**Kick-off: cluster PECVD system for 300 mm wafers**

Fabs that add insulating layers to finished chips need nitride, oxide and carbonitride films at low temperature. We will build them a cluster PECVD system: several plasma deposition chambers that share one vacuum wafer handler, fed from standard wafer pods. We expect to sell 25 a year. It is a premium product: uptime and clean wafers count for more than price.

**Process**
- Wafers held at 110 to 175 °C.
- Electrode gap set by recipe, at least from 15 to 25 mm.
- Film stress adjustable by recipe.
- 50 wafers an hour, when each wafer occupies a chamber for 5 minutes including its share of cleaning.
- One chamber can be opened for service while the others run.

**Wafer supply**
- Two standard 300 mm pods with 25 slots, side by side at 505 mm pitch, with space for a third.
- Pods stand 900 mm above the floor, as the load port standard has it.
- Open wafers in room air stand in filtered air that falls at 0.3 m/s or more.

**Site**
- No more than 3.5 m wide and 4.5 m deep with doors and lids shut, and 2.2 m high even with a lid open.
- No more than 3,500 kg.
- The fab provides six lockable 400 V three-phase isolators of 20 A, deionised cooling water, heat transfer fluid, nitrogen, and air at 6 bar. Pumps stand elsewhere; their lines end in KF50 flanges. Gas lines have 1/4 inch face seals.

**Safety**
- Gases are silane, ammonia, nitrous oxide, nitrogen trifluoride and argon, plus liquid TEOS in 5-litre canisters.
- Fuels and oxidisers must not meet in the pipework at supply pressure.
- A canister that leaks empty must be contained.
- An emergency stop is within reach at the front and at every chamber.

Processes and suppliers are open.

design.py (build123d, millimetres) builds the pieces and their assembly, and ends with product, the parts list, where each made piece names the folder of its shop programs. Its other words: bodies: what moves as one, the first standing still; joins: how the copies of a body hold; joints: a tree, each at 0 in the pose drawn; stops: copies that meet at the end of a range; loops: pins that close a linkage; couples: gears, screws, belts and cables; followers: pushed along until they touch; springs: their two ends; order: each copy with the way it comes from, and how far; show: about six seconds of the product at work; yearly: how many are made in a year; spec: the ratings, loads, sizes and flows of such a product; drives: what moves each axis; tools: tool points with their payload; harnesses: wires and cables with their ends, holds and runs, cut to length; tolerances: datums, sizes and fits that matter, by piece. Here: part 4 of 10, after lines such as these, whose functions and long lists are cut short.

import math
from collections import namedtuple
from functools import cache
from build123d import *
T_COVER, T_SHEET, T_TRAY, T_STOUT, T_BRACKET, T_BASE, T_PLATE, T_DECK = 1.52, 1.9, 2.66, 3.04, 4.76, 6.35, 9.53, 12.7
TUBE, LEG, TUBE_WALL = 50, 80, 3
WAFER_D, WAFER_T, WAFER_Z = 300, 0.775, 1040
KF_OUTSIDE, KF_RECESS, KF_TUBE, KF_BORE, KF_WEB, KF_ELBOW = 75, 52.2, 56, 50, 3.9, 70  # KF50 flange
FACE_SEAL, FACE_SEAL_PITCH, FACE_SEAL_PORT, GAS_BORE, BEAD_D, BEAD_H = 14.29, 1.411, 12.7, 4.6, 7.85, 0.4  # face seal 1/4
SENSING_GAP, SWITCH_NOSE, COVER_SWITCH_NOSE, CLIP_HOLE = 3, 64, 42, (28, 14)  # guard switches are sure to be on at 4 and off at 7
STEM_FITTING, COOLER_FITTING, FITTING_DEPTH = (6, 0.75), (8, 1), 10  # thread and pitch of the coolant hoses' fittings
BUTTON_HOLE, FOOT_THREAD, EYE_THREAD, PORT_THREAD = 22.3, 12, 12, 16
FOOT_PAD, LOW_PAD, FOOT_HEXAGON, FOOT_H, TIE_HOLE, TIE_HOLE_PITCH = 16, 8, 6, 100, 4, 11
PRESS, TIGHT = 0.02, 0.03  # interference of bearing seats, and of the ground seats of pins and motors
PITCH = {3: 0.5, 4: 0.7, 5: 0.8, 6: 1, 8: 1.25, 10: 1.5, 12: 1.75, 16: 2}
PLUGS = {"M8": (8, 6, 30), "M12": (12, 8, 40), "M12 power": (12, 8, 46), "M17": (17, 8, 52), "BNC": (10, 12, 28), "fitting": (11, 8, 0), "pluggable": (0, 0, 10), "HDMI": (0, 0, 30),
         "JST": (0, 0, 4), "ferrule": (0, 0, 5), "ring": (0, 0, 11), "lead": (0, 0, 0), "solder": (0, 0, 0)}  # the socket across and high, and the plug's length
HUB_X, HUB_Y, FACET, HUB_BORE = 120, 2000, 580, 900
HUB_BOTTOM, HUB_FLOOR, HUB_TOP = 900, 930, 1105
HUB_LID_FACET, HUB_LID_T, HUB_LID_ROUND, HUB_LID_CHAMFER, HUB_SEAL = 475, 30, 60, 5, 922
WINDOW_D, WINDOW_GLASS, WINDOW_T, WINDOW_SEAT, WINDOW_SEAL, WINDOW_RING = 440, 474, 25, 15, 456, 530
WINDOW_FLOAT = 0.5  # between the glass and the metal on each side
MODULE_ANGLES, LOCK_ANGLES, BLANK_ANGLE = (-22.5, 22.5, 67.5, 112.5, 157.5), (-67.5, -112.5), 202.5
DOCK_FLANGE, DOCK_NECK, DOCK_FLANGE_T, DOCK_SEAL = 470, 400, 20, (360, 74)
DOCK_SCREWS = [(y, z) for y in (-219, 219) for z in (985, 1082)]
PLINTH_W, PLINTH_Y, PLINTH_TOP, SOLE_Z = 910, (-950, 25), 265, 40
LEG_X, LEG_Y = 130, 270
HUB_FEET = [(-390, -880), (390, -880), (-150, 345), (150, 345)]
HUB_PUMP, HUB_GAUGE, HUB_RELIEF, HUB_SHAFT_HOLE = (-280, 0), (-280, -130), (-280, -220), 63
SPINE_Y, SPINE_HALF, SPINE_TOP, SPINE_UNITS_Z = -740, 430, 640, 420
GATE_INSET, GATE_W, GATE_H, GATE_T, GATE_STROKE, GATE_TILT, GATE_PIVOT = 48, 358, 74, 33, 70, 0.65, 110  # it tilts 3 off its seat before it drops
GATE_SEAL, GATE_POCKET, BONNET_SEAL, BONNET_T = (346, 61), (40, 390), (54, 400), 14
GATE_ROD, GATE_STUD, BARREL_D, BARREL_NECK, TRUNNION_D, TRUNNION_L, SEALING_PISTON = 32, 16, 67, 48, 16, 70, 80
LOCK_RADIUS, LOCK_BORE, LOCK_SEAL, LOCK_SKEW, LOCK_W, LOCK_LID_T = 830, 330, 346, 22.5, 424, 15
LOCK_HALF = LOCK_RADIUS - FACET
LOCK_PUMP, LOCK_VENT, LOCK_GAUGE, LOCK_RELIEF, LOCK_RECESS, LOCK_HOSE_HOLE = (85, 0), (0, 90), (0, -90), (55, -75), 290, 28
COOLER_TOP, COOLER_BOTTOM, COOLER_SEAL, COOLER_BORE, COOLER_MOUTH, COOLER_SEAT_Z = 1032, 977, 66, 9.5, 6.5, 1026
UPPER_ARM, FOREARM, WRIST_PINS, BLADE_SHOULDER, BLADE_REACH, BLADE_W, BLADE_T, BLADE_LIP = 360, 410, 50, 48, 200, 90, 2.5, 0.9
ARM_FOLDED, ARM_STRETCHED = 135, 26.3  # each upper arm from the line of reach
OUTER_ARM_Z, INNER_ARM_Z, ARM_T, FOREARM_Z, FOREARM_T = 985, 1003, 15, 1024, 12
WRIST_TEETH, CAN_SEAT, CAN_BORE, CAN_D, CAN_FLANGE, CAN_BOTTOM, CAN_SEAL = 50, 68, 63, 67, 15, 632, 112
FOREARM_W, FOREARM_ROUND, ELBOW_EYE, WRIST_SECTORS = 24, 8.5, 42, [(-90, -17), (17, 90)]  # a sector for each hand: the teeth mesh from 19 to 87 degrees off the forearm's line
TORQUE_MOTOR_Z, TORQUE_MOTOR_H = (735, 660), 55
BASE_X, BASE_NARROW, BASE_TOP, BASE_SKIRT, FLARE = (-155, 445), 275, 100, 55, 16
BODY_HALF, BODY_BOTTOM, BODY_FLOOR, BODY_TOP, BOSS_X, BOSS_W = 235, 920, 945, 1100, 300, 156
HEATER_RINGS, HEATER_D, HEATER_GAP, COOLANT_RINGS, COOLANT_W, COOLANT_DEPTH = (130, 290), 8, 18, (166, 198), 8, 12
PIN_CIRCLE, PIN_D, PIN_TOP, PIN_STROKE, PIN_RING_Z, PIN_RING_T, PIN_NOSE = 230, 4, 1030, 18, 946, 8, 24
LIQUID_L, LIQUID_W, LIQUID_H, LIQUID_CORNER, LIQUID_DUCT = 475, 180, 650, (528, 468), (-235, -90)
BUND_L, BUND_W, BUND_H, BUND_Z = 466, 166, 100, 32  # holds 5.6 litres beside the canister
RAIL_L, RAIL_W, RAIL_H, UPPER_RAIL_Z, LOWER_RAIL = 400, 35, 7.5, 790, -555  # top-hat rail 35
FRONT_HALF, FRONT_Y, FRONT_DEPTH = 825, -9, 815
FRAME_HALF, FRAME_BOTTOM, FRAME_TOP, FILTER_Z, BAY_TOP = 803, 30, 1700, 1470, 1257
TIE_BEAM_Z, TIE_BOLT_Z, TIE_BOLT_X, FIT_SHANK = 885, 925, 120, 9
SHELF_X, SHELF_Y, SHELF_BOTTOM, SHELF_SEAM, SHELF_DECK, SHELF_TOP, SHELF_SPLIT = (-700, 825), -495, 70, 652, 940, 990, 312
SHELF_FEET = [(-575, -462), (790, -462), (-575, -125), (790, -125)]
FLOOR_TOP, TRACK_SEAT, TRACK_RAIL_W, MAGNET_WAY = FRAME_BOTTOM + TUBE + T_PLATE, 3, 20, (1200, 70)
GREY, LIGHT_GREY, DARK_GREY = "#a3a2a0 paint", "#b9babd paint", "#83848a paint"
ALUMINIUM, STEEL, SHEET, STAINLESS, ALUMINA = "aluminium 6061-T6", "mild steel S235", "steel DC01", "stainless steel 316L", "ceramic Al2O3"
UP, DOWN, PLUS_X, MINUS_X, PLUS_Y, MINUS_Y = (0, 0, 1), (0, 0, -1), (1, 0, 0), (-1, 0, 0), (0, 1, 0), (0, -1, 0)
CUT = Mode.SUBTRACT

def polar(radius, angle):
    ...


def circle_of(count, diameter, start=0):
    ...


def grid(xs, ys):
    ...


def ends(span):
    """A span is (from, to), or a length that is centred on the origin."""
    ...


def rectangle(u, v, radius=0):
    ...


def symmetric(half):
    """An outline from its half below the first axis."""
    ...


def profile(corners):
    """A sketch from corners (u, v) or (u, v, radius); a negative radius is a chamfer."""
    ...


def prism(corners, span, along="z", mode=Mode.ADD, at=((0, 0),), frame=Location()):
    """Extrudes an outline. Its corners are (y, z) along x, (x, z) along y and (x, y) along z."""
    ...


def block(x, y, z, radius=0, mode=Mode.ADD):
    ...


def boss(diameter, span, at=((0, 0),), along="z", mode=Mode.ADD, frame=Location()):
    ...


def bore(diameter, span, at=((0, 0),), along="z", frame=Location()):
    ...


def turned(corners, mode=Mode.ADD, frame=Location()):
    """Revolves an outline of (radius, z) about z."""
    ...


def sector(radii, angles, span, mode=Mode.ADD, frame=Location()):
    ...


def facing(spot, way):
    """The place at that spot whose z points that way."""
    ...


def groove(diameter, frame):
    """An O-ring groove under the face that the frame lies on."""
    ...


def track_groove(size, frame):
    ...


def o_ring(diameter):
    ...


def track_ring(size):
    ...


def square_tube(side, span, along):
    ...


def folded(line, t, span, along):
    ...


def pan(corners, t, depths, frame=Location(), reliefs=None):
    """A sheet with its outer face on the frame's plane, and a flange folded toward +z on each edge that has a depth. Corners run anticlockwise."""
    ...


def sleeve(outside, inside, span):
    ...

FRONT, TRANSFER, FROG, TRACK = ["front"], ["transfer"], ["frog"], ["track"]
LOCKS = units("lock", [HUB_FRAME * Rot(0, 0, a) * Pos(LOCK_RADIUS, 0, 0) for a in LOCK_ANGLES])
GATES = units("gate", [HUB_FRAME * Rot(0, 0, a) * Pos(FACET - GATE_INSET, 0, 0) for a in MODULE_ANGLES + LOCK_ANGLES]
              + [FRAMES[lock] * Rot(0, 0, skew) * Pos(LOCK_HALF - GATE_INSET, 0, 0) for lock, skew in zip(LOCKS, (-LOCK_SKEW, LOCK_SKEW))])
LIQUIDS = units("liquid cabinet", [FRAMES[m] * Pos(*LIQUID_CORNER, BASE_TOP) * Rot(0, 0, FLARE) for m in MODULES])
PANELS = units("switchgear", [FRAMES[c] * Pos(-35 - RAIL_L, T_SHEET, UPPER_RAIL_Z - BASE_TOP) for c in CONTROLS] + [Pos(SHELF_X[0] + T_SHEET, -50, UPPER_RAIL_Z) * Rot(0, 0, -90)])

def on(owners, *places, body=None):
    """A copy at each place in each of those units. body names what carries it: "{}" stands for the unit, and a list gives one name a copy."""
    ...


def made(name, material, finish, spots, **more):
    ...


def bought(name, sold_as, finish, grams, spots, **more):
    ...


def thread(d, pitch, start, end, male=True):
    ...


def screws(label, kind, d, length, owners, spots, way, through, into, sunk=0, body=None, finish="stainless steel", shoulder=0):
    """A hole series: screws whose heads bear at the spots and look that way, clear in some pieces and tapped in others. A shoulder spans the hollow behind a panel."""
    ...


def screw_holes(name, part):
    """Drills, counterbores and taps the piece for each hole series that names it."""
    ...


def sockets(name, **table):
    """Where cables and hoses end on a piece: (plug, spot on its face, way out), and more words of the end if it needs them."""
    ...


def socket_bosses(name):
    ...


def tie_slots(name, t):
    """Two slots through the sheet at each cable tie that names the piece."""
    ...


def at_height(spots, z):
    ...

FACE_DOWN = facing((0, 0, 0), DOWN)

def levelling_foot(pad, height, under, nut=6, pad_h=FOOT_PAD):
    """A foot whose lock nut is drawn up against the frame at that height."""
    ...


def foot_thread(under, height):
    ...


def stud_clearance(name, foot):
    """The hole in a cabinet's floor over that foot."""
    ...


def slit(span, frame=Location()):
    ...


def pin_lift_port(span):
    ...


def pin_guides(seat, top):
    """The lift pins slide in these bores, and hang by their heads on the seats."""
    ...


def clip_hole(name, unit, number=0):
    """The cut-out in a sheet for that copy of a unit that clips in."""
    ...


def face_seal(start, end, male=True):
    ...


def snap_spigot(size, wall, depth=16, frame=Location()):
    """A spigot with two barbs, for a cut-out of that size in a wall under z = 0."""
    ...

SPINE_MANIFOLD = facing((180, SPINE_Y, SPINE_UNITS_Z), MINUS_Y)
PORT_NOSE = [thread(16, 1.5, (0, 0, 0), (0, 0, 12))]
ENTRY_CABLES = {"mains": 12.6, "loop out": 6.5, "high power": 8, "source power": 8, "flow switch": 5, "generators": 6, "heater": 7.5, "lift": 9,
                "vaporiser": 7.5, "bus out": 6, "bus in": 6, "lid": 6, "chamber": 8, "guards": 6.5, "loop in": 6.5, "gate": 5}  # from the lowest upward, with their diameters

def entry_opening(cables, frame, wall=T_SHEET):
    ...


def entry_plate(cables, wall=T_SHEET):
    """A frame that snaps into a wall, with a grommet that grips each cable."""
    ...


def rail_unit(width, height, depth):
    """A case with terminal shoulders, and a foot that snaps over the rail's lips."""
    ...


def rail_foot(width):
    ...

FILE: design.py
@bought("Controller", "rail controller 24 V 30 W with mains-fed servo stage, heater relays, over-temperature cut-out, fieldbus whose outputs have a supply of their own, and two network ports that a relay joins when it has no supply", "dark grey plastic", 1400, on(PANELS, Pos(40, 0, 0)))
def make_controller():
    with BuildPart() as part:
        rail_unit(225, 110, 85)
        socket_bosses("Controller")
    return part.part


@bought("Stop relay", "emergency stop relay 24 V, two channels, with monitored hand reset, push-in terminals", "yellow plastic", 220, on(PANELS[-1:], Pos(2, 0, 0)))
def make_stop_relay():  # it watches the loop through all six stop buttons
    with BuildPart() as part:
        rail_unit(35, 100, 100)
    return part.part


sockets("Earth stud", ring=("ring M6", (0, 0, 5), MINUS_X, {"row": UP}))
SHELF_FLOOR_Z, PANEL_EARTH, FRAME_EARTH, STAND_EARTH = SHELF_BOTTOM + T_SHEET, (130, 70), (-625, 150), (75, -860)


@bought("Earth stud", "earth stud M6 with collar, toothed washer and nut", "brass", 14, on(PANELS[:-1], Pos(*PANEL_EARTH, BASE_TOP + T_SHEET - UPPER_RAIL_Z)) + on(PANELS[-1:], Pos(*PANEL_EARTH, SHELF_FLOOR_Z + T_BASE - UPPER_RAIL_Z))
        + on(FRONT, Pos(*FRAME_EARTH, FLOOR_TOP) * Rot(0, 0, 90)) + on(TRANSFER, Pos(*STAND_EARTH, PLINTH_TOP) * Rot(0, 0, 90)), threads=[thread(6, PITCH[6], (0, 0, 0), (0, 0, -10))])
def make_earth_stud():
    with BuildPart() as part:
        boss(6, (-10, 14))
        for span in ((0, 5), (6, 11)):
            prism(circle_of(6, 11.5), span)
    return part.part


BOARD_L, BOARD_W, BOARD_T, BOARD_X, BOARD_Y = 120, 107, 1.6, 275, 24
BOARD_PLUGS = {"lid": ("J3", 8, (41, -43)), "flow": ("J4", 4, (14, -43)), "coil": ("J5", 5, (-7, -43)), "supply": ("J1", 2, (-25, -43)), "stop": ("J2", 4, (-46, -43)),
               "controller": ("J6", 4, (48, 43)), "loop in": ("J7", 9, (6, 43)), "loop out": ("J8", 9, (-34, 43)), "loop end": ("J9", 4, (-49, 20)),
               "outputs": ("J10", 2, (32, 43)), "field": ("J11", 3, (50, 26)), "gate": ("J12", 4, (49, -14))}  # reference, poles and middle of each header


@bought("Board carrier", "rail carrier for a 107 mm board, clip-in", "green plastic", 85, on(PANELS, Pos(BOARD_X, 0, 0)), material="PA6")
def make_board_carrier():
    edge, top = BOARD_W / 2, BOARD_Y + BOARD_T
    with BuildPart() as part:
        prism(symmetric([(4, -edge - 1.5), (top + 3, -edge - 1.5), (top + 3, -edge - 0.3), (top, -edge + 0.5), (top, -edge), (BOARD_Y, -edge), (BOARD_Y, -edge + 1.5), (19, -edge + 1.5)]), (0, BOARD_L), "x")
        for cap in ((-2, 0), (BOARD_L, BOARD_L + 2)):
            block(cap, (RAIL_H + 2, top + 3), BOARD_W - 10)
        rail_foot(BOARD_L)
    return part.part


@made("Interlock board", "FR4", "green plastic", on(PANELS, facing((BOARD_X + BOARD_L / 2, BOARD_Y, 0), PLUS_Y) * Rot(0, 0, 180)))
def make_interlock_board():
    with BuildPart() as part:
        block(BOARD_L, BOARD_W, (0, BOARD_T))
    return part.part


# ================================================================ liquid cabinet: origin at its outer corner
LIQUID_FACE = -LIQUID_W + T_SHEET
screws("liquid panel screws", "Button", 4, 8, LIQUIDS, [(-22, -LIQUID_W, z) for z in (175, 475)], MINUS_Y, "Liquid cabinet panel", "Liquid cabinet")


CANISTER_AT, CANISTER_H, VAPOUR_Z, VAPORISER_PLUG_Z = (-280, -82), 330, 98, 58
CANISTER_Z, STRAP_Z = BUND_Z + T_SHEET, 240
LIQUID_ENTRY = Pos(25 - LIQUID_L, CANISTER_AT[1], LIQUID_H) * Rot(0, 0, 90)
LIQUID_CABLES = {"divert": 8, "vaporiser": ENTRY_CABLES["vaporiser"], "vapour": 12.5, "push gas": 6, "guards": 4}


@made("Liquid cabinet", SHEET, LIGHT_GREY, on(LIQUIDS))
def make_liquid_cabinet():
    with BuildPart() as part:
        pan(rectangle((LIQUID_FACE, 0), (-LIQUID_H, 0)), T_SHEET, [LIQUID_L, 0, LIQUID_L, 36], facing((0, 0, 0), MINUS_X))
        for sheet in ((0, T_SHEET), (LIQUID_H - T_SHEET, LIQUID_H)):
            block((-LIQUID_L, -38), (-LIQUID_W, 0), sheet)
        bore(76, (LIQUID_H - T_SHEET, LIQUID_H), [LIQUID_DUCT])
        entry_opening(LIQUID_CABLES, LIQUID_ENTRY)
        stud_clearance("Liquid cabinet", 1)
        for switch in ("Cover switch", "Extract switch"):
            clip_hole("Liquid cabinet", switch, copies(switch).index(one(switch, LIQUIDS[0])))
        screw_holes("Liquid cabinet", part)
    return part.part


@made("Liquid cabinet wall", SHEET, LIGHT_GREY, on(LIQUIDS))
def make_liquid_cabinet_wall():
    with BuildPart() as part:
        folded([(-T_SHEET, 0), (-LIQUID_L, 0), (-LIQUID_L, LIQUID_FACE), (20 - LIQUID_L, LIQUID_FACE)], T_SHEET, (T_SHEET, LIQUID_H - T_SHEET), "z")
        bore(6, (-T_SHEET, 0), grid([-T_SHEET], (T_SHEET, LIQUID_H - T_SHEET)), "y")  # clears the shell's bends
        prism(rectangle(*CLIP_HOLE, 3), (-T_SHEET, 0), "y", CUT, [(CANISTER_AT[0], CANISTER_Z + STRAP_Z)])
    return part.part


@made("Drip tray", "stainless steel 304", "stainless steel", on(LIQUIDS, Pos(-T_SHEET, -T_SHEET, BUND_Z)))
def make_drip_tray():  # its corners are welded tight; the extract's air rises between it and the panel
    with BuildPart() as part:
        pan(rectangle((-BUND_L, 0), (-BUND_W, 0)), T_SHEET, [BUND_H] * 4)
    return part.part


@bought("Liquid entry", "snap-in cable entry plate with 5 gripping grommets", "light grey plastic", 40, on(LIQUIDS, LIQUID_ENTRY), material="PA6")
def make_liquid_entry():
    with BuildPart() as part:
        entry_plate(LIQUID_CABLES)
    return part.part


SIGHT_AT, SIGHT = (-225, 560), (120, 34)


@made("Liquid cabinet panel", "stainless steel 304", "stainless steel", on(LIQUIDS, Pos(0, -LIQUID_W, 0)))
def make_liquid_cabinet_panel():
    skin = (0, T_SHEET)
    with BuildPart() as part:
        prism(rectangle((2 - LIQUID_L, -2), (2, LIQUID_H - 3), 2), skin, "y")
        prism(rectangle(*SIGHT, 3), skin, "y", CUT, [SIGHT_AT])
        prism(rectangle(8, (18, 60)), skin, "y", CUT, [(-385 + 10.5 * k, 0) for k in range(27)])
        screw_holes("Liquid cabinet panel", part)
    return part.part


@made("Sight pane", "acrylic", "#8d8b89 plastic", on(LIQUIDS, facing((SIGHT_AT[0], LIQUID_FACE, SIGHT_AT[1]), PLUS_Y)))
def make_sight_pane():
    with BuildPart() as part:
        block(SIGHT[0] + 24, SIGHT[1] + 24, (0, 3), 4)
    return part.part


@bought("Extract damper", "weld-on duct damper 80 with lever", "stainless steel", 380, on(LIQUIDS, Pos(*LIQUID_DUCT, LIQUID_H)), material="stainless steel 304")
def make_extract_damper():
    with BuildPart() as part:
        sleeve(80, 76, (0, 95))
        boss(8, (-62, 39), [(0, 45)], "x")
        boss(72, 2, frame=Pos(0, 0, 45) * Rot(25, 0, 0))
        block((-66, -60), (-40, 8), (39, 51))
    return part.part


sockets("TEOS canister", gas=("fitting", (-36, 40, 302), UP), onward=("fitting", (36, 40, 302), UP))


@bought("TEOS canister", "stainless precursor canister 5 litres, with dip tube, push gas regulator on a tee, and strap with clip-in wall bracket", "stainless steel", 3950, on(LIQUIDS, Pos(*CANISTER_AT, CANISTER_Z)), threads=[face_seal((0, 0, CANISTER_H), (0, 0, CANISTER_H + 10))])
def make_teos_canister():
    wall = -CANISTER_AT[1] - T_SHEET
    with BuildPart() as part:
        turned([(0, 0), (76, 0, -3), (76, 300, -22), (12, 305), (12, CANISTER_H - 1), (FACE_SEAL / 2, CANISTER_H - 1), (FACE_SEAL / 2, CANISTER_H + 10), (0, CANISTER_H + 10)])
        boss(154, (STRAP_Z - 15, STRAP_Z + 15))
        block(60, (60, wall), (STRAP_Z - 20, STRAP_Z + 20))
        snap_spigot(CLIP_HOLE, T_SHEET, 7, facing((0, wall, STRAP_Z), MINUS_Y))
        socket_bosses("TEOS canister")
    return part.part


sockets("Vaporiser", power=("M17 7", (-35, 0, VAPORISER_PLUG_Z), MINUS_X), vapour=("fitting", (-35, 0, VAPOUR_Z), MINUS_X), carrier=("fitting", (-20, 0, 125), UP), divert=("fitting", (-20, -25, VAPOUR_Z), (-2, -1, 0)),
        trace=("lead", (-35, -10, VAPOUR_Z), MINUS_X), leak=("M8 3", (75, 0, 40), PLUS_X))


@bought("Vaporiser", "liquid flow controller with vaporiser 230 V 150 W, normally shut liquid, carrier and divert valves, thermal cut-out, outlet for line heating and leak input", "aluminium", 1500,
        on(LIQUIDS, Pos(*CANISTER_AT, CANISTER_Z + CANISTER_H)), threads=[face_seal((0, 0, 0), (0, 0, 10), False)])
def make_vaporiser():
    with BuildPart() as part:
        prism(circle_of(6, 22), (0, 21))
        block((-35, 75), 50, (21, 125), 4)
        socket_bosses("Vaporiser")
        bore(FACE_SEAL, (0, 10))
    return part.part


# ================================================================ transfer stand
SOLE_TOP, HUB_DECK_Z = SOLE_Z + T_DECK, HUB_BOTTOM - T_DECK
FRAME_POST_X, FRAME_POST_Y = FRAME_HALF - TUBE / 2, (T_PLATE + TUBE / 2, FRONT_DEPTH - TUBE / 2)
REAR_FOOT_Y = 715
FRONT_FEET = grid((-FRAME_POST_X, FRAME_POST_X), (FRAME_POST_Y[0], REAR_FOOT_Y))
STAINLESS_FOOT = "stainless levelling foot M12 x 80, pad 60, with lock nut"


@bought("Levelling foot", "low stainless levelling foot M12 x 85, pad 60, with lock nut", "stainless steel", 230, on(FRONT, *[Pos(*s) for s in FRONT_FEET]), threads=foot_thread(FRAME_BOTTOM, FOOT_H))
def make_levelling_foot():  # it levels the frame 10 each way, with all of the plug's or the floor's thread in use
    with BuildPart() as part:
        levelling_foot(60, FOOT_H, FRAME_BOTTOM, pad_h=LOW_PAD)
    return part.part


@bought("Shelf foot", STAINLESS_FOOT, "stainless steel", 260, on(FRONT, *[Pos(*s) for s in SHELF_FEET]), threads=foot_thread(SHELF_FLOOR_Z, FOOT_H))
def make_shelf_foot():
    with BuildPart() as part:
        levelling_foot(60, FOOT_H, SHELF_FLOOR_Z)
    return part.part


@bought("Transfer foot", STAINLESS_FOOT, "stainless steel", 260, on(TRANSFER, *[Pos(*s) for s in HUB_FEET]), threads=foot_thread(SOLE_Z, FOOT_H))
def make_transfer_foot():
    with BuildPart() as part:
        levelling_foot(60, FOOT_H, SOLE_Z)
    return part.part


@made("Transfer sole", STEEL, GREY, on(TRANSFER, Pos(0, 0, SOLE_Z)))
def make_transfer_sole():
    (front, rear), half = PLINTH_Y, PLINTH_W / 2
    with BuildPart() as part:
        prism([(-half, front), (half, front), (half, rear), (185, rear, 20), (185, 375, 10), (-185, 375, 10), (-185, rear, 20), (-half, rear)], (0, T_DECK))
        block(640, (front + 130, rear - 110), (0, T_DECK), 40, CUT)
        bore(FOOT_THREAD, (0, T_DECK), HUB_FEET)
    return part.part


@made("Transfer plinth", STEEL, "#626262 paint", on(TRANSFER, Pos(0, 0, PLINTH_TOP)))
def make_transfer_plinth():
    with BuildPart() as part:
        pan(rectangle(PLINTH_W, (-PLINTH_Y[1], -PLINTH_Y[0])), T_BASE, [PLINTH_TOP - SOLE_TOP] * 4, FACE_DOWN)
        bore(6, (-T_BASE, 0), [STAND_EARTH])
        tie_slots("Transfer plinth", T_BASE)
    return part.part


@made("Short leg", STEEL, LIGHT_GREY, on(TRANSFER, *[Pos(x, -LEG_Y, PLINTH_TOP) for x in (-LEG_X, LEG_X)]))
def make_short_leg():
    with BuildPart() as part:
        square_tube(LEG, (0, HUB_DECK_Z - PLINTH_TOP), "z")
    return part.part


@made("Long leg", STEEL, LIGHT_GREY, on(TRANSFER, *[Pos(x, LEG_Y, SOLE_TOP) for x in (-LEG_X, LEG_X)]))
def make_long_leg():
    with BuildPart() as part:
        square_tube(LEG, (0, HUB_DECK_Z - SOLE_TOP), "z")
    return part.part


IO_BOX = facing((-150, SPINE_Y, SPINE_UNITS_Z), MINUS_Y)


@made("Service spine", STEEL, GREY, on(TRANSFER, Pos(0, 0, PLINTH_TOP)))
def make_service_spine():  # carries the looms and hoses under the locks
    web, bend, (x, _, z) = (SPINE_Y, SPINE_Y + T_BRACKET), 1.5 * T_BRACKET, SPINE_MANIFOLD.position
    with BuildPart() as part:
        folded([(-SPINE_HALF, SPINE_Y + 50), (-SPINE_HALF, SPINE_Y, bend), (SPINE_HALF, SPINE_Y, bend), (SPINE_HALF, SPINE_Y + 50)], T_BRACKET, (0, SPINE_TOP - PLINTH_TOP), "z")
        bore(FOOT_THREAD, web, [(x, z - PLINTH_TOP)], "y")
        prism(rectangle((-80, -14), 28, 12), web, "y", CUT, [(x, z - PLINTH_TOP)])
        prism(rectangle(80, 90, 12), web, "y", CUT)  # the robot's cables pass here
        tie_slots("Service spine", T_BRACKET)
        screw_holes("Service spine", part)
    return part.part


screws("field box screws", "Cap", 5, 12, TRANSFER, [tuple((IO_BOX * Pos(x, 0, 6)).position) for x in (-98, 98)], MINUS_Y, "Field box", "Service spine")
sockets("Field box", **{name: (plug, (x, side * 35, 22), (0, side, 0)) for name, plug, x, side in (
    ("left", "M17 17", -60, 1), ("hub", "M17 17", 0, 1), ("right", "M17 17", 60, 1), ("bus_out", "M12 4", -60, -1), ("supply", "M12 power 4", 20, -1), ("bus_in", "M12 4", 60, -1))}, switch=("M12 4", (90, 18, 22), PLUS_X))


@bought("Field box", "fieldbus input and output box 24 V 15 W, 48 channels", "dark grey plastic", 650, on(TRANSFER, IO_BOX))
def make_field_box():
    with BuildPart() as part:
        block(180, 70, (0, 42), 5)
        block(212, 24, (0, 6), 5)
        socket_bosses("Field box")
        screw_holes("Field box", part)
    return part.part


screws("transfer body screws", "Cap", 10, 30, TRANSFER, at_height(grid((-150, 150), (-180, 180)), HUB_DECK_Z), DOWN, "Transfer deck", "Transfer body")


@made("Transfer deck", STEEL, LIGHT_GREY, on(TRANSFER, Pos(0, 0, HUB_DECK_Z)))
def make_transfer_deck():
    with BuildPart() as part:
        block(380, 660, (0, T_DECK), 20)
        bore(220, (0, T_DECK))
        screw_holes("Transfer deck", part)
    return part.part


# ================================================================ transfer chamber
FACETS = (*MODULE_ANGLES, BLANK_ANGLE, *LOCK_ANGLES)
SLIT_Z, HUB_H = WAFER_Z - HUB_BOTTOM, HUB_TOP - HUB_BOTTOM
POCKET_ROUND, POCKET_TOP = 14, SLIT_Z + GATE_H / 2 + 2


def octagon(facet):
    return circle_of(8, 2 * facet / math.cos(math.radians(22.5)))


def gate_pocket(frame):
    """The room for a gate, milled from below, with straight walls. The seat is the wall that the air's pressure pushes it on."""
    wide, long = GATE_POCKET
    prism(rectangle(wide, long, POCKET_ROUND), (0, POCKET_TOP), mode=CUT, frame=frame)


@made("Transfer body", ALUMINIUM, "aluminium", on(TRANSFER, Pos(0, 0, HUB_BOTTOM)))
def make_transfer_body():
    with BuildPart() as part:
        prism(octagon(FACET), (0, HUB_H))
        bore(HUB_BORE, (HUB_FLOOR - HUB_BOTTOM, HUB_H))
        groove(HUB_SEAL, Pos(0, 0, HUB_H))
        bore(HUB_SHAFT_HOLE, (0, HUB_H))
        bore(KF_BORE, (0, HUB_H), [HUB_PUMP])
        bore(PORT_THREAD, (0, HUB_H), [HUB_GAUGE, (HUB_GAUGE[0], -HUB_GAUGE[1]), HUB_RELIEF])
        for angle in FACETS:
            slit((HUB_BORE / 2 - 40, FACET), Rot(0, 0, angle) * Pos(0, 0, SLIT_Z))
            track_groove(DOCK_SEAL, Rot(0, 0, angle) * facing((FACET, 0, SLIT_Z), PLUS_X))
            if angle != BLANK_ANGLE:
                gate_pocket(Rot(0, 0, angle) * Pos(FACET - GATE_INSET, 0, 0))
        bore(EYE_THREAD, (HUB_H - 26, HUB_H), circle_of(4, 1180))  # for eye bolts
        screw_holes("Transfer body", part)
    return part.part


@bought("Dock seal", "O-ring FKM 265 x 3.53", "black rubber", 15, on(TRANSFER, *[Rot(0, 0, a) * facing((FACET, 0, WAFER_Z), PLUS_X) for a in FACETS]), material="rubber FKM")
def make_dock_seal():
    with BuildPart() as part:
        track_ring(DOCK_SEAL)
    return part.part


BLANK = Rot(0, 0, BLANK_ANGLE) * Pos(FACET, 0, 0)
screws("facet blank screws", "Cap", 8, 35, TRANSFER, [tuple((BLANK * Pos(DOCK_FLANGE_T, y, z)).position) for y, z in DOCK_SCREWS], (*polar(1, BLANK_ANGLE), 0), "Facet blank", "Transfer body")


@made("Facet blank", ALUMINIUM, "aluminium", on(TRANSFER, BLANK * Pos(0, 0, WAFER_Z)))
def make_facet_blank():
    with BuildPart() as part:
        prism(rectangle(DOCK_FLANGE, (-72, 60), 10), (0, DOCK_FLANGE_T), "x")
        screw_holes("Facet blank", part)
    return part.part


HUB_LID_TOP = HUB_TOP + HUB_LID_T
WINDOW_Z, WINDOW_PROUD = HUB_LID_TOP - WINDOW_SEAT, WINDOW_T - WINDOW_SEAT
screws("transfer lid screws", "Cap", 8, 35, TRANSFER, at_height(circle_of(8, 984), HUB_LID_TOP - 9), UP, "Transfer lid", "Transfer body", sunk=9)
screws("window ring screws", "Cap", 6, 20, TRANSFER, at_height(circle_of(6, 504), HUB_LID_TOP + 9), UP, "Window ring", "Transfer lid", sunk=9)


@made("Transfer lid", ALUMINIUM, "aluminium", on(TRANSFER, Pos(0, 0, HUB_TOP)))
def make_transfer_lid():
    with BuildPart() as part:
        prism([(*corner, HUB_LID_ROUND) for corner in octagon(HUB_LID_FACET)], (0, HUB_LID_T))
        chamfer(part.edges().group_by(Axis.Z)[-1], HUB_LID_CHAMFER)
        bore(WINDOW_D, (0, HUB_LID_T))
        bore(WINDOW_GLASS + 2 * WINDOW_FLOAT, (WINDOW_Z - WINDOW_FLOAT - HUB_TOP, HUB_LID_T))
        groove(WINDOW_SEAL, Pos(0, 0, WINDOW_Z - HUB_TOP))
        bore(EYE_THREAD, (8, HUB_LID_T), circle_of(3, 800, 90))  # for eye bolts
        screw_holes("Transfer lid", part)
    return part.part


@bought("Transfer lid seal", "O-ring FKM 918 x 3.53", "black rubber", 52, on(TRANSFER, Pos(0, 0, HUB_TOP)), material="rubber FKM")
def make_transfer_lid_seal():
    with BuildPart() as part:
        o_ring(HUB_SEAL)
    return part.part


@bought("Window seal", "O-ring FKM 452 x 3.53", "black rubber", 26, on(TRANSFER, Pos(0, 0, WINDOW_Z), facing((0, 0, WINDOW_Z + WINDOW_T), DOWN)), material="rubber FKM")
def make_window_seal():  # the lower one seals; the ring presses through the upper one
    with BuildPart() as part:
        o_ring(WINDOW_SEAL)
    return part.part


@bought("Window cushion", "PTFE sight glass gasket 474 x 461 x 0.5", "white plastic", 10, on(TRANSFER, Pos(0, 0, WINDOW_Z - WINDOW_FLOAT)), material="PTFE")
def make_window_cushion():  # it bears the air's 16.5 kN
    with BuildPart() as part:
        sleeve(WINDOW_GLASS, WINDOW_SEAL + 5, (0, WINDOW_FLOAT))
    return part.part


@bought("Lid window", "toughened sight glass 474 x 25, edges chamfered", "clear", 9800, on(TRANSFER, Pos(0, 0, WINDOW_Z)), material="glass")
def make_lid_window():
    with BuildPart() as part:
        boss(WINDOW_GLASS, (0, WINDOW_T))
        chamfer(part.edges().filter_by(GeomType.CIRCLE), 1)
    return part.part


@made("Window ring", ALUMINIUM, "aluminium", on(TRANSFER, Pos(0, 0, HUB_LID_TOP)))
def make_window_ring():
    glass, lip = WINDOW_GLASS / 2 + WINDOW_FLOAT, WINDOW_PROUD + WINDOW_FLOAT
    with BuildPart() as part:
        turned([(glass, 0), (WINDOW_RING / 2, 0), (WINDOW_RING / 2, 18, -3), (WINDOW_D / 2, 18), (WINDOW_D / 2, lip), (glass, lip)])
        groove(WINDOW_SEAL, facing((0, 0, WINDOW_PROUD), DOWN))
        screw_holes("Window ring", part)
    return part.part


sockets("Pirani gauge", signal=("M8 6", (0, 0, -95), DOWN))
sockets("Vent valve", signal=("M8 3", (0, 0, -105), DOWN), gas=("fitting", (-30, 0, -55), DOWN), onward=("fitting", (-46, 0, -55), DOWN))


@bought("Pirani gauge", "load lock gauge 24 V 1 W: Pirani and differential piezo cells, with an atmosphere contact that breaks within 2 mbar of the room, M16 nose with seal", "blue plastic", 170,
        on(TRANSFER, Pos(*HUB_GAUGE, HUB_BOTTOM)) + on(LOCKS, Pos(*LOCK_GAUGE, BODY_BOTTOM)), threads=PORT_NOSE)
def make_pirani_gauge():  # its contact lies in the vent valve's lead
    with BuildPart() as part:
        boss(16, (0, 12))
        prism(circle_of(6, 27), (-25, 0))
        block(42, 42, (-95, -25), 8)
        socket_bosses("Pirani gauge")
        bore(4, (15, 21), [(0, -45)], "x")  # to the room
    return part.part


@bought("Relief valve", "vacuum-tight relief valve, opens 20 mbar over the room, M16 nose with seal", "stainless steel", 110,
        on(TRANSFER, Pos(*HUB_RELIEF, HUB_BOTTOM)) + on(LOCKS[:1], Pos(*LOCK_RELIEF, BODY_BOTTOM)) + on(LOCKS[1:], Pos(LOCK_RELIEF[0], -LOCK_RELIEF[1], BODY_BOTTOM)), threads=PORT_NOSE)
def make_relief_valve():
    with BuildPart() as part:
        boss(16, (0, 12))
        prism(circle_of(6, 27.7), (-26, 0))
        boss(22, (-38, -26))
        bore(11, (-24, 12))
        bore(7, 22, [(0, -32)], "x")
    return part.part


@bought("Vent valve", "nitrogen vent valve with diffuser, 24 V 3 W, M16 nose with seal", "stainless steel", 320, on(TRANSFER, Pos(HUB_GAUGE[0], -HUB_GAUGE[1], HUB_BOTTOM)) + on(LOCKS, Pos(*LOCK_VENT, BODY_BOTTOM)), threads=PORT_NOSE)
def make_vent_valve():
    with BuildPart() as part:
        boss(16, (0, 12))
        block(30, 30, (-55, 0), 3)
        boss(34, (-105, -55))
        block((-55, 0), 20, (-55, -30), 3)
        socket_bosses("Vent valve")
    return part.part


# ================================================================ gates
GATE, GATE_ROCKER, BONNET_Z, GATE_SEAT = "{} leaf", "{} tilt", HUB_BOTTOM - BONNET_T, -GATE_POCKET[0] / 2
GATE_CYLINDER = ("L-motion slit valve actuator for 1 bar either way, on its bonnet: bellows-sealed air cylinder 63 x 70 with a 17-4PH rod 32, on trunnions, tilted by a sealing piston 80 through a locking cam 4:1, "
                 "with 24 V sequence valves and reed switches on a bus, and two safety contacts made while the cam is locked")
# At 6 bar the piston gives 3.0 kN, and its cam, 100 under the trunnions, 1000 N m: 3.8 kN on the gate, against 1.5 kN of seal and 2.1 kN of air.
sockets("Gate cylinder", signal=("M12 4", (-18, -37.5, -130), MINUS_Y), next=("M12 4", (-18, 37.5, -130), PLUS_Y), air=("fitting", (-18, -37.5, -155), MINUS_Y), onward=("fitting", (-18, 37.5, -155), PLUS_Y),
        seated=("M8 4", (37.5, -18, -200), PLUS_X))
GATE_FACE = facing((GATE_SEAT, 0, 0), MINUS_X)
screws("bonnet screws", "Cap", 6, 25, GATES, at_height(grid((-38, 38), (-120, 120)), BONNET_Z), DOWN, "Gate cylinder", "Transfer body, Right lock body, Left lock body")


@made("Gate", ALUMINIUM, "hard anodised aluminium", on(GATES, Pos(0, 0, WAFER_Z), body=GATE))
def make_gate():
    with BuildPart() as part:
        block((GATE_SEAT, GATE_SEAT + GATE_T), GATE_W, GATE_H)
        track_groove(GATE_SEAL, GATE_FACE)
        bore(GATE_STUD, (-GATE_H / 2, 40 - GATE_H / 2))
    return part.part


@bought("Gate seal", "bonded gate seal FKM 248 x 3.53, 60 Shore A", "black rubber", 14, on(GATES, Pos(0, 0, WAFER_Z) * GATE_FACE, body=GATE), material="rubber FKM")
def make_gate_seal():
    with BuildPart() as part:
        track_ring(GATE_SEAL)
    return part.part


@bought("Bonnet seal", "O-ring FKM 278 x 3.53", "black rubber", 16, on(GATES, Pos(0, 0, HUB_BOTTOM)), material="rubber FKM")
def make_bonnet_seal():
    with BuildPart() as part:
        track_ring(BONNET_SEAL)
    return part.part


@bought("Gate cylinder", GATE_CYLINDER, "aluminium", 4200, on(GATES, Pos(0, 0, BONNET_Z)))
def make_gate_cylinder():
    with BuildPart() as part:
        prism(symmetric([(-46, -198), (-24, -208), (46, -208, 6)]), (0, BONNET_T))
        track_groove(BONNET_SEAL, Pos(0, 0, BONNET_T))
        block(56, 280, (-20, 0), 10)
        boss(70, (-GATE_PIVOT, 0))
        block(75, 75, (-230, TRUNNION_D - GATE_PIVOT), 9)
        boss(SEALING_PISTON + 8, (-275, -230))
        socket_bosses("Gate cylinder")
        bore(GATE_ROD + 5, (-10, BONNET_T))
        bore(BARREL_NECK + 4, (-GATE_PIVOT - 10, -10))
        bore(BARREL_D + 4, (-227, -GATE_PIVOT - 10))
        bore(TRUNNION_D + 0.06, TRUNNION_L + 0.2, [(0, -GATE_PIVOT)], "y")
        screw_holes("Gate cylinder", part)
    return part.part


@bought("Gate cylinder barrel", GATE_CYLINDER, "aluminium", 1050, on(GATES, Pos(0, 0, BONNET_Z), body=GATE_ROCKER))
def make_gate_cylinder_barrel():
    with BuildPart() as part:
        boss(BARREL_D, (-224, -GATE_PIVOT - 13))
        boss(BARREL_NECK, (-GATE_PIVOT - 13, -13))
        boss(TRUNNION_D, TRUNNION_L, [(0, -GATE_PIVOT)], "y")
        bore(GATE_ROD + 0.06, (-190, -13))
    return part.part


@bought("Gate cylinder rod", GATE_CYLINDER, "stainless steel", 1550, on(GATES, Pos(0, 0, WAFER_Z - GATE_H / 2), body=GATE), threads=[thread(GATE_STUD, PITCH[GATE_STUD], (0, 0, 0), (0, 0, 30))])
def make_gate_cylinder_rod():
    with BuildPart() as part:
        boss(GATE_ROD, (BONNET_Z - 190 + GATE_STROKE - WAFER_Z + GATE_H / 2, 0))
        boss(GATE_STUD, (0, 30))
    return part.part


# ================================================================ load locks
LOCK_BODIES = "Right lock body, Left lock body"
screws("lock dock screws", "Cap", 8, 35, LOCKS, [(DOCK_FLANGE_T - LOCK_HALF, y, z) for y, z in DOCK_SCREWS], PLUS_X, LOCK_BODIES, "Transfer body")
screws("lock lid screws", "Cap", 6, 25, LOCKS, at_height(circle_of(4, 372, 45), HUB_TOP + LOCK_LID_T), UP, "Lock lid", LOCK_BODIES)
screws("cooler screws", "Cap", 5, 40, LOCKS, at_height(circle_of(3, 46), BODY_BOTTOM), DOWN, LOCK_BODIES, "Cooler foot")


def lock_block():
    face, neck, half, outer = -LOCK_HALF, DOCK_NECK / 2 - 3, LOCK_W / 2, Rot(0, 0, -LOCK_SKEW)
    mitre = half * math.tan(math.radians(LOCK_SKEW / 2))
    flank = [(face, -DOCK_FLANGE / 2), (face + DOCK_FLANGE_T, -DOCK_FLANGE / 2), (face + DOCK_FLANGE_T, -neck, 14), (-125, -neck, 14), (-105, -half)]
    door = [tuple((outer * Pos(LOCK_HALF, y)).position)[:2] for y in (-half, half)]
    prism([*flank, (-mitre, -half, 40), *door, (mitre, half), *symmetric(flank)[len(flank):]], (0, HUB_H))
    bore(LOCK_BORE, (BODY_FLOOR - HUB_BOTTOM, HUB_H))
    bore(LOCK_RECESS, (0, BODY_BOTTOM - HUB_BOTTOM))
    groove(LOCK_SEAL, Pos(0, 0, HUB_H))
    groove(COOLER_SEAL, Pos(0, 0, BODY_FLOOR - HUB_BOTTOM))
    slit((face, 0), Pos(0, 0, SLIT_Z))
    slit((0, LOCK_HALF), outer * Pos(0, 0, SLIT_Z))
    gate_pocket(outer * Pos(LOCK_HALF - GATE_INSET, 0, 0))
    bore(LOCK_HOSE_HOLE, (0, SLIT_Z))
    bore(KF_BORE, (0, SLIT_Z), [LOCK_PUMP])
    bore(PORT_THREAD, (0, SLIT_Z), [LOCK_VENT, LOCK_GAUGE, LOCK_RELIEF])
    fit_bolt = outer * facing((LOCK_HALF, -TIE_BOLT_X, TIE_BOLT_Z - HUB_BOTTOM), MINUS_X)
    bore(FIT_SHANK, (0, 6), frame=fit_bolt)
    bore(8, (0, 22), frame=fit_bolt)
    pin_lift_port((0, SLIT_Z))
    bore(EYE_THREAD, (HUB_H - 22, HUB_H), [(-215, 0), polar(232, -LOCK_SKEW)])  # for eye bolts


@made("Right lock body", ALUMINIUM, "aluminium", on(LOCKS[:1], Pos(0, 0, HUB_BOTTOM)))
def make_right_lock_body():
    with BuildPart() as part:
        lock_block()
        screw_holes("Right lock body", part)
    return part.part


@made("Left lock body", ALUMINIUM, "aluminium", on(LOCKS[1:], Pos(0, 0, HUB_BOTTOM)))
def make_left_lock_body():
    with BuildPart() as part:
        lock_block()
        mirror(about=Plane.XZ, mode=Mode.REPLACE)
        screw_holes("Left lock body", part)
    return part.part


@made("Lock lid", ALUMINIUM, "aluminium", on(LOCKS, Pos(0, 0, HUB_TOP)))
def make_lock_lid():
    with BuildPart() as part:
        turned([(0, -38), (LOCK_BORE / 2 - 0.5, -38, -2), (LOCK_BORE / 2 - 0.5, 0), (197, 0), (197, LOCK_LID_T, -2), (150, LOCK_LID_T), (150, -20, -8), (0, -20)])
        screw_holes("Lock lid", part)
    return part.part


@bought("Lock lid seal", "O-ring FKM 342 x 3.53", "black rubber", 20, on(LOCKS, Pos(0, 0, HUB_TOP)), material="rubber FKM")
def make_lock_lid_seal():
    with BuildPart() as part:
        o_ring(LOCK_SEAL)
    return part.part


COOLER_SPLIT, COOLER_PORTS, COOLER_PILOT = COOLER_TOP - 25, [(0, -7), (0, 7)], BODY_FLOOR - BODY_BOTTOM
sockets("Cooler foot", **{port: ("fitting", (*spot, PLUGS["fitting"][1] - COOLER_PILOT), DOWN) for port, spot in zip(("feed", "back"), COOLER_PORTS)})


@made("Cooler foot", ALUMINIUM, "aluminium", on(LOCKS, Pos(0, 0, BODY_FLOOR)))
def make_cooler_foot():
    with BuildPart() as part:
        boss(90, (0, COOLER_BOTTOM - BODY_FLOOR))
        boss(WAFER_D, (COOLER_BOTTOM - BODY_FLOOR, COOLER_SPLIT - BODY_FLOOR))
        turned([(0, -COOLER_PILOT), (LOCK_HOSE_HOLE / 2 - 0.05, -COOLER_PILOT, -0.5), (LOCK_HOSE_HOLE / 2 - 0.05, 0), (0, 0)])  # pilot, through the lock's floor
        bore(COOLER_MOUTH, (-COOLER_PILOT, 0), COOLER_PORTS)  # water in and out
        bore(COOLER_FITTING[0], (-COOLER_PILOT, FITTING_DEPTH - COOLER_PILOT), COOLER_PORTS)
        for port in COOLER_PORTS:
            turned([(0, -0.3 * COOLER_BORE), (COOLER_BORE / 2, 0), (COOLER_BORE / 2, COOLER_SPLIT - BODY_FLOOR), (0, COOLER_SPLIT - BODY_FLOOR)], CUT, Pos(*port))
        bore(PIN_D + 2, (0, COOLER_SPLIT - BODY_FLOOR), circle_of(3, PIN_CIRCLE))
        screw_holes("Cooler foot", part)
    return part.part


@made("Cooling plate", ALUMINIUM, "hard anodised aluminium", on(LOCKS, Pos(0, 0, COOLER_SPLIT)))
def make_cooling_plate():
    ring, half, depth = 90, COOLANT_W / 2, (0, COOLANT_DEPTH)
    start = math.degrees(math.asin(COOLER_PORTS[1][1] / ring))
    with BuildPart() as part:
        boss(WAFER_D, (0, COOLER_TOP - COOLER_SPLIT))
        sector((ring - half, ring + half), (start, 360 - start), depth, CUT)
        for x, y in COOLER_PORTS:
            block((x, polar(ring, start)[0]), (y - half, y + half), depth, mode=CUT)
            bore(COOLANT_W, depth, [(x, y), (polar(ring, start)[0], y)])
        pin_guides(COOLER_SEAT_Z - COOLER_SPLIT, COOLER_TOP - COOLER_SPLIT)
    return part.part


@bought("Cooler seal", "O-ring FKM 62 x 3.53", "black rubber", 4, on(LOCKS, Pos(0, 0, BODY_FLOOR)), material="rubber FKM")
def make_cooler_seal():
    with BuildPart() as part:
        o_ring(COOLER_SEAL)
    return part.part


# ================================================================ vacuum robot: x is the line of reach
ELBOW = polar(UPPER_ARM, ARM_FOLDED)

FOREARM_ANGLE = math.degrees(math.asin((ELBOW[1] - WRIST_PINS / 2) / FOREARM))
WRIST_X = ELBOW[0] + polar(FOREARM, FOREARM_ANGLE)[0]
ELBOWS, WRISTS = [ELBOW, (ELBOW[0], -ELBOW[1])], [(WRIST_X, WRIST_PINS / 2), (WRIST_X, -WRIST_PINS / 2)]
TORQUE_MOTOR, MAIN_BEARING_Z = "canned frameless torque motor 48 V 150 W, 9 N m, with encoder", (805, 880)
ELBOW_BEARING, ELBOW_SEAT, ELBOW_SHOULDER, ELBOW_W = "preloaded double-row ball bearing 3902, 15 x 28 x 10, stainless, with vacuum grease", 28, 25, 10
SHAFT_BEARINGS = [Pos(0, 0, TORQUE_MOTOR_Z[0]), Pos(0, 0, OUTER_ARM_Z - 9)]
ELBOW_BEARINGS = [*[Pos(*s, FOREARM_Z) for s in ELBOWS], *[Pos(*s, FOREARM_Z + FOREARM_T - ELBOW_W) for s in WRISTS]]
TONGUE, TONGUE_Z = (15, 10), (2, 8)  # on the inner shaft, and its levels in the arm that it drives
TONGUE_PLAY, TONGUE_BAND, TONGUE_RELIEF = 0.04, 0.01, 0.3  # room across the flats, the band of each flat, and the gap over the shoulder: only the tip bears
screws("can screws", "Cap", 8, 30, FROG, at_height(circle_of(4, 138), HUB_BOTTOM - CAN_FLANGE), DOWN, "Robot can", "Transfer body")
screws("outer arm screws", "Cap", 5, 16, FROG, at_height(circle_of(3, 47, 60), OUTER_ARM_Z + 8), UP, "Outer upper arm", "Outer shaft", sunk=7, body="left arm")
screws("inner arm screws", "Button", 4, 16, FROG, at_height([(-4, 0), (4, 0)], INNER_ARM_Z + ARM_T), UP, "Inner upper arm", "Inner shaft", body="right arm")
screws("vacuum blade screws", "Button", 4, 8, FROG, at_height(grid([WRIST_X + 38], (-28, 28)), WAFER_Z - BLADE_T), DOWN, "Vacuum blade", "Wrist", body="wrist")


@made("Robot can", STAINLESS, "stainless steel", on(FROG, Pos(0, 0, HUB_BOTTOM)))
def make_robot_can():
    bottom, seat = CAN_BOTTOM - HUB_BOTTOM, MAIN_BEARING_Z[0] - HUB_BOTTOM
    with BuildPart() as part:
        turned([(0, bottom), (CAN_D / 2, bottom), (CAN_D / 2, seat - 15), (42, seat - 15), (42, -CAN_FLANGE), (80, -CAN_FLANGE), (80, 0), (0, 0)])
        bore(CAN_SEAT - PRESS, (seat, 0))  # the chamber's floor shuts the bearings in
        bore(CAN_BORE, (bottom, 0))
        groove(CAN_SEAL, Location())
        screw_holes("Robot can", part)
    return part.part


@bought("Can seal", "O-ring FKM 108 x 3.53", "black rubber", 6, on(FROG, Pos(0, 0, HUB_BOTTOM)), material="rubber FKM")
def make_can_seal():
    with BuildPart() as part:
        o_ring(CAN_SEAL)
    return part.part


sockets("Torque motor stator", power=("M17 9", (0, -70, TORQUE_MOTOR_H / 2), MINUS_Y))


@bought("Torque motor stator", TORQUE_MOTOR, "black paint", 3200, on(FROG, *[Pos(0, 0, z) for z in TORQUE_MOTOR_Z]), material="steel")
def make_torque_motor_stator():
    with BuildPart() as part:
        sleeve(140, CAN_D - TIGHT, (0, TORQUE_MOTOR_H))
        socket_bosses("Torque motor stator")
    return part.part


@bought("Torque motor rotor", TORQUE_MOTOR, "stainless steel", 850, on(FROG, *[Pos(0, 0, z) for z in TORQUE_MOTOR_Z], body=["left arm", "right arm"]), material="steel")
def make_torque_motor_rotor():
    with BuildPart() as part:
        sleeve(CAN_BORE - 1, 40 - TIGHT, (0, TORQUE_MOTOR_H))
    return part.part


@bought("Main bearing outer ring", "BEARING 6008", "steel", 125, on(FROG, *[Pos(0, 0, z) for z in MAIN_BEARING_Z]))
def make_main_bearing_outer_ring():
    with BuildPart() as part:
        sleeve(CAN_SEAT, 49.06, (0, 15))
    return part.part


@bought("Main bearing inner ring", "BEARING 6008", "steel", 65, on(FROG, *[Pos(0, 0, z) for z in MAIN_BEARING_Z], body="left arm"))
def make_main_bearing_inner_ring():
    with BuildPart() as part:
        sleeve(49, 40, (0, 15))
    return part.part


SPACER_Z = MAIN_BEARING_Z[0] + 15
SPACER_L = MAIN_BEARING_Z[1] - SPACER_Z


@made("Outer spacer", STAINLESS, "stainless steel", on(FROG, Pos(0, 0, SPACER_Z)))
def make_outer_spacer():
    with BuildPart() as part:
        sleeve(CAN_SEAT - 0.1, 61, (0, SPACER_L))
    return part.part


@made("Inner spacer", STAINLESS, "stainless steel", on(FROG, Pos(0, 0, SPACER_Z), body="left arm"))
def make_inner_spacer():
    with BuildPart() as part:
        sleeve(47, 40.1, (0, SPACER_L))
    return part.part


@bought("Arm bearing outer ring", "BEARING 6002", "steel", 20, on(FROG, *SHAFT_BEARINGS, body="left arm"))
def make_arm_bearing_outer_ring():
    with BuildPart() as part:
        sleeve(32, 20.46, (0, 9))
    return part.part


@bought("Arm bearing inner ring", "BEARING 6002", "steel", 10, on(FROG, *SHAFT_BEARINGS, body="right arm"))
def make_arm_bearing_inner_ring():
    with BuildPart() as part:
        sleeve(20.4, 15, (0, 9))
    return part.part


@bought("Elbow bearing outer ring", ELBOW_BEARING, "stainless steel", 16, on(FROG, *ELBOW_BEARINGS, body=["left forearm", "right forearm"]))
def make_elbow_bearing_outer_ring():  # two rows, so that elbows and wrists don't let the blade droop
    with BuildPart() as part:
        sleeve(ELBOW_SEAT, 19.56, (0, ELBOW_W))
        bore(23.06, (2.48, ELBOW_W - 2.48))
    return part.part


@bought("Elbow bearing inner ring", ELBOW_BEARING, "stainless steel", 9, on(FROG, *ELBOW_BEARINGS, body=["left arm", "right arm", "wrist", "wrist"]))
def make_elbow_bearing_inner_ring():
    with BuildPart() as part:
        sleeve(19.5, 15, (0, ELBOW_W))
        sleeve(23, 18, (2.5, ELBOW_W - 2.5))
    return part.part


@made("Can bottom", STAINLESS, "stainless steel", on(FROG, Pos(0, 0, CAN_BOTTOM)))
def make_can_bottom():
    with BuildPart() as part:
        boss(CAN_BORE - 0.1, (0, T_BRACKET))
    return part.part


@made("Outer shaft", STAINLESS, "stainless steel", on(FROG, Pos(0, 0, TORQUE_MOTOR_Z[0]), body="left arm"))
def make_outer_shaft():
    shoulder, top = MAIN_BEARING_Z[1] + 15 - TORQUE_MOTOR_Z[0], OUTER_ARM_Z - TORQUE_MOTOR_Z[0]
    with BuildPart() as part:
        turned([(14, 0), (20.005, 0), (20.005, shoulder), (23.5, shoulder), (23.5, shoulder + 8), (30, shoulder + 8), (30, top), (14, top)])
        for seat in ((0, 9), (top - 9, top)):
            bore(32 - PRESS, seat)
        screw_holes("Outer shaft", part)
    return part.part


@made("Inner shaft", STAINLESS, "stainless steel", on(FROG, Pos(0, 0, TORQUE_MOTOR_Z[1]), body="right arm"))
def make_inner_shaft():
    root, tip = (INNER_ARM_Z + level - TORQUE_MOTOR_Z[1] for level in TONGUE_Z)
    with BuildPart() as part:
        boss(40.01, (0, TORQUE_MOTOR_H))
        boss(19, (0, TORQUE_MOTOR_Z[0] - TORQUE_MOTOR_Z[1]))
        boss(15.01, (0, root))
        prism(rectangle(TONGUE[0] - 0.2, TONGUE[1] - TONGUE_PLAY, TONGUE[1] / 2 - 0.1), (root, tip))
        screw_holes("Inner shaft", part)
    return part.part


def upper_arm(level):
    prism(symmetric([(-34, -35, 32), (UPPER_ARM + 17, -16, 16)]), (0, ARM_T))
    boss(19, (0, FOREARM_Z - level), [(UPPER_ARM, 0)])
    boss(15.01, (0, FOREARM_Z + ELBOW_W - level), [(UPPER_ARM, 0)])


@made("Outer upper arm", ALUMINIUM, "aluminium", on(FROG, Pos(0, 0, OUTER_ARM_Z) * Rot(0, 0, ARM_FOLDED), body="left arm"))
def make_outer_upper_arm():
    with BuildPart() as part:
        upper_arm(OUTER_ARM_Z)
        bore(28, (0, ARM_T))
        screw_holes("Outer upper arm", part)
    return part.part


@made("Inner upper arm", ALUMINIUM, "aluminium", on(FROG, Pos(0, 0, INNER_ARM_Z) * Rot(0, 0, -ARM_FOLDED), body="right arm"))
def make_inner_upper_arm():
    with BuildPart() as part:
        upper_arm(INNER_ARM_Z)
        boss(19.5, (OUTER_ARM_Z - INNER_ARM_Z, 0))
        bore(15.03, (OUTER_ARM_Z - INNER_ARM_Z, TONGUE_Z[0] + TONGUE_RELIEF))
        prism(rectangle(*TONGUE, TONGUE[1] / 2), TONGUE_Z, mode=CUT, frame=Rot(0, 0, ARM_FOLDED))
        screw_holes("Inner upper arm", part)
    return part.part


def tooth_gaps(teeth, start, end):
    """The outline of each gap of a module 1 sector between those angles, set a quarter pitch off the x axis so that two alike mesh."""
    base = teeth / 2 * math.cos(math.radians(20))

    def half_gap(radius):
        roll, pitch = math.acos(base / radius), math.radians(20)
        return 180 / teeth - math.degrees((math.pi / 2 - 0.04) / teeth + math.tan(pitch) - pitch - math.tan(roll) + roll)

    flank, middles = [teeth / 2 + rise for rise in (1.1, 0.3, -0.4, -1.25)], [(k - 0.25) * 360 / teeth for k in range(-teeth // 2, teeth // 2)]
    return [[polar(r, middle - half_gap(r)) for r in flank] + [polar(r, middle + half_gap(r)) for r in reversed(flank)] for middle in middles if start < middle < end]


def forearm_blank():
    """The forearm's plan before its teeth are cut."""
    with BuildSketch() as plan:
        Circle(WRIST_TEETH / 2 + 1)
        Rectangle(FOREARM, FOREARM_W, align=(Align.MAX, Align.CENTER))
        with Locations((-FOREARM, 0)):
            Circle(ELBOW_EYE / 2)
        fillet([corner for corner in plan.vertices() if abs(corner.Y) > 1], FOREARM_ROUND)
    return plan.sketch


@made("Forearm", ALUMINIUM, "hard anodised aluminium", on(FROG, *[Pos(*s, FOREARM_Z) * Rot(0, 0, side * FOREARM_ANGLE) for s, side in zip(WRISTS, (-1, 1))], body=["left forearm", "right forearm"]))
def make_forearm():
    elbow, blank = [(-FOREARM, 0)], forearm_blank()
    with BuildPart() as part:
        extrude(blank, FOREARM_T)
        extrude([profile(gap) for angles in WRIST_SECTORS for gap in tooth_gaps(WRIST_TEETH, *angles)], FOREARM_T, dir=UP, mode=CUT)
        bore(ELBOW_SHOULDER, (0, FOREARM_T), [(0, 0), *elbow])
        bore(ELBOW_SEAT - PRESS, (FOREARM_T - ELBOW_W, FOREARM_T))
        bore(ELBOW_SEAT - PRESS, (0, ELBOW_W), elbow)
    return part.part


@made("Wrist", ALUMINIUM, "aluminium", on(FROG, Pos(WRIST_X, 0, WAFER_Z), body="wrist"))
def make_wrist():
    pins, shoulder = grid([0], ends(WRIST_PINS)), FOREARM_Z + FOREARM_T - WAFER_Z
    with BuildPart() as part:
        block((-16, BLADE_SHOULDER - 0.5), BLADE_W, (0, 8), 10)
        boss(19, (shoulder, 0), pins)
        boss(15.01, (shoulder - ELBOW_W, 0), pins)
        screw_holes("Wrist", part)
    return part.part
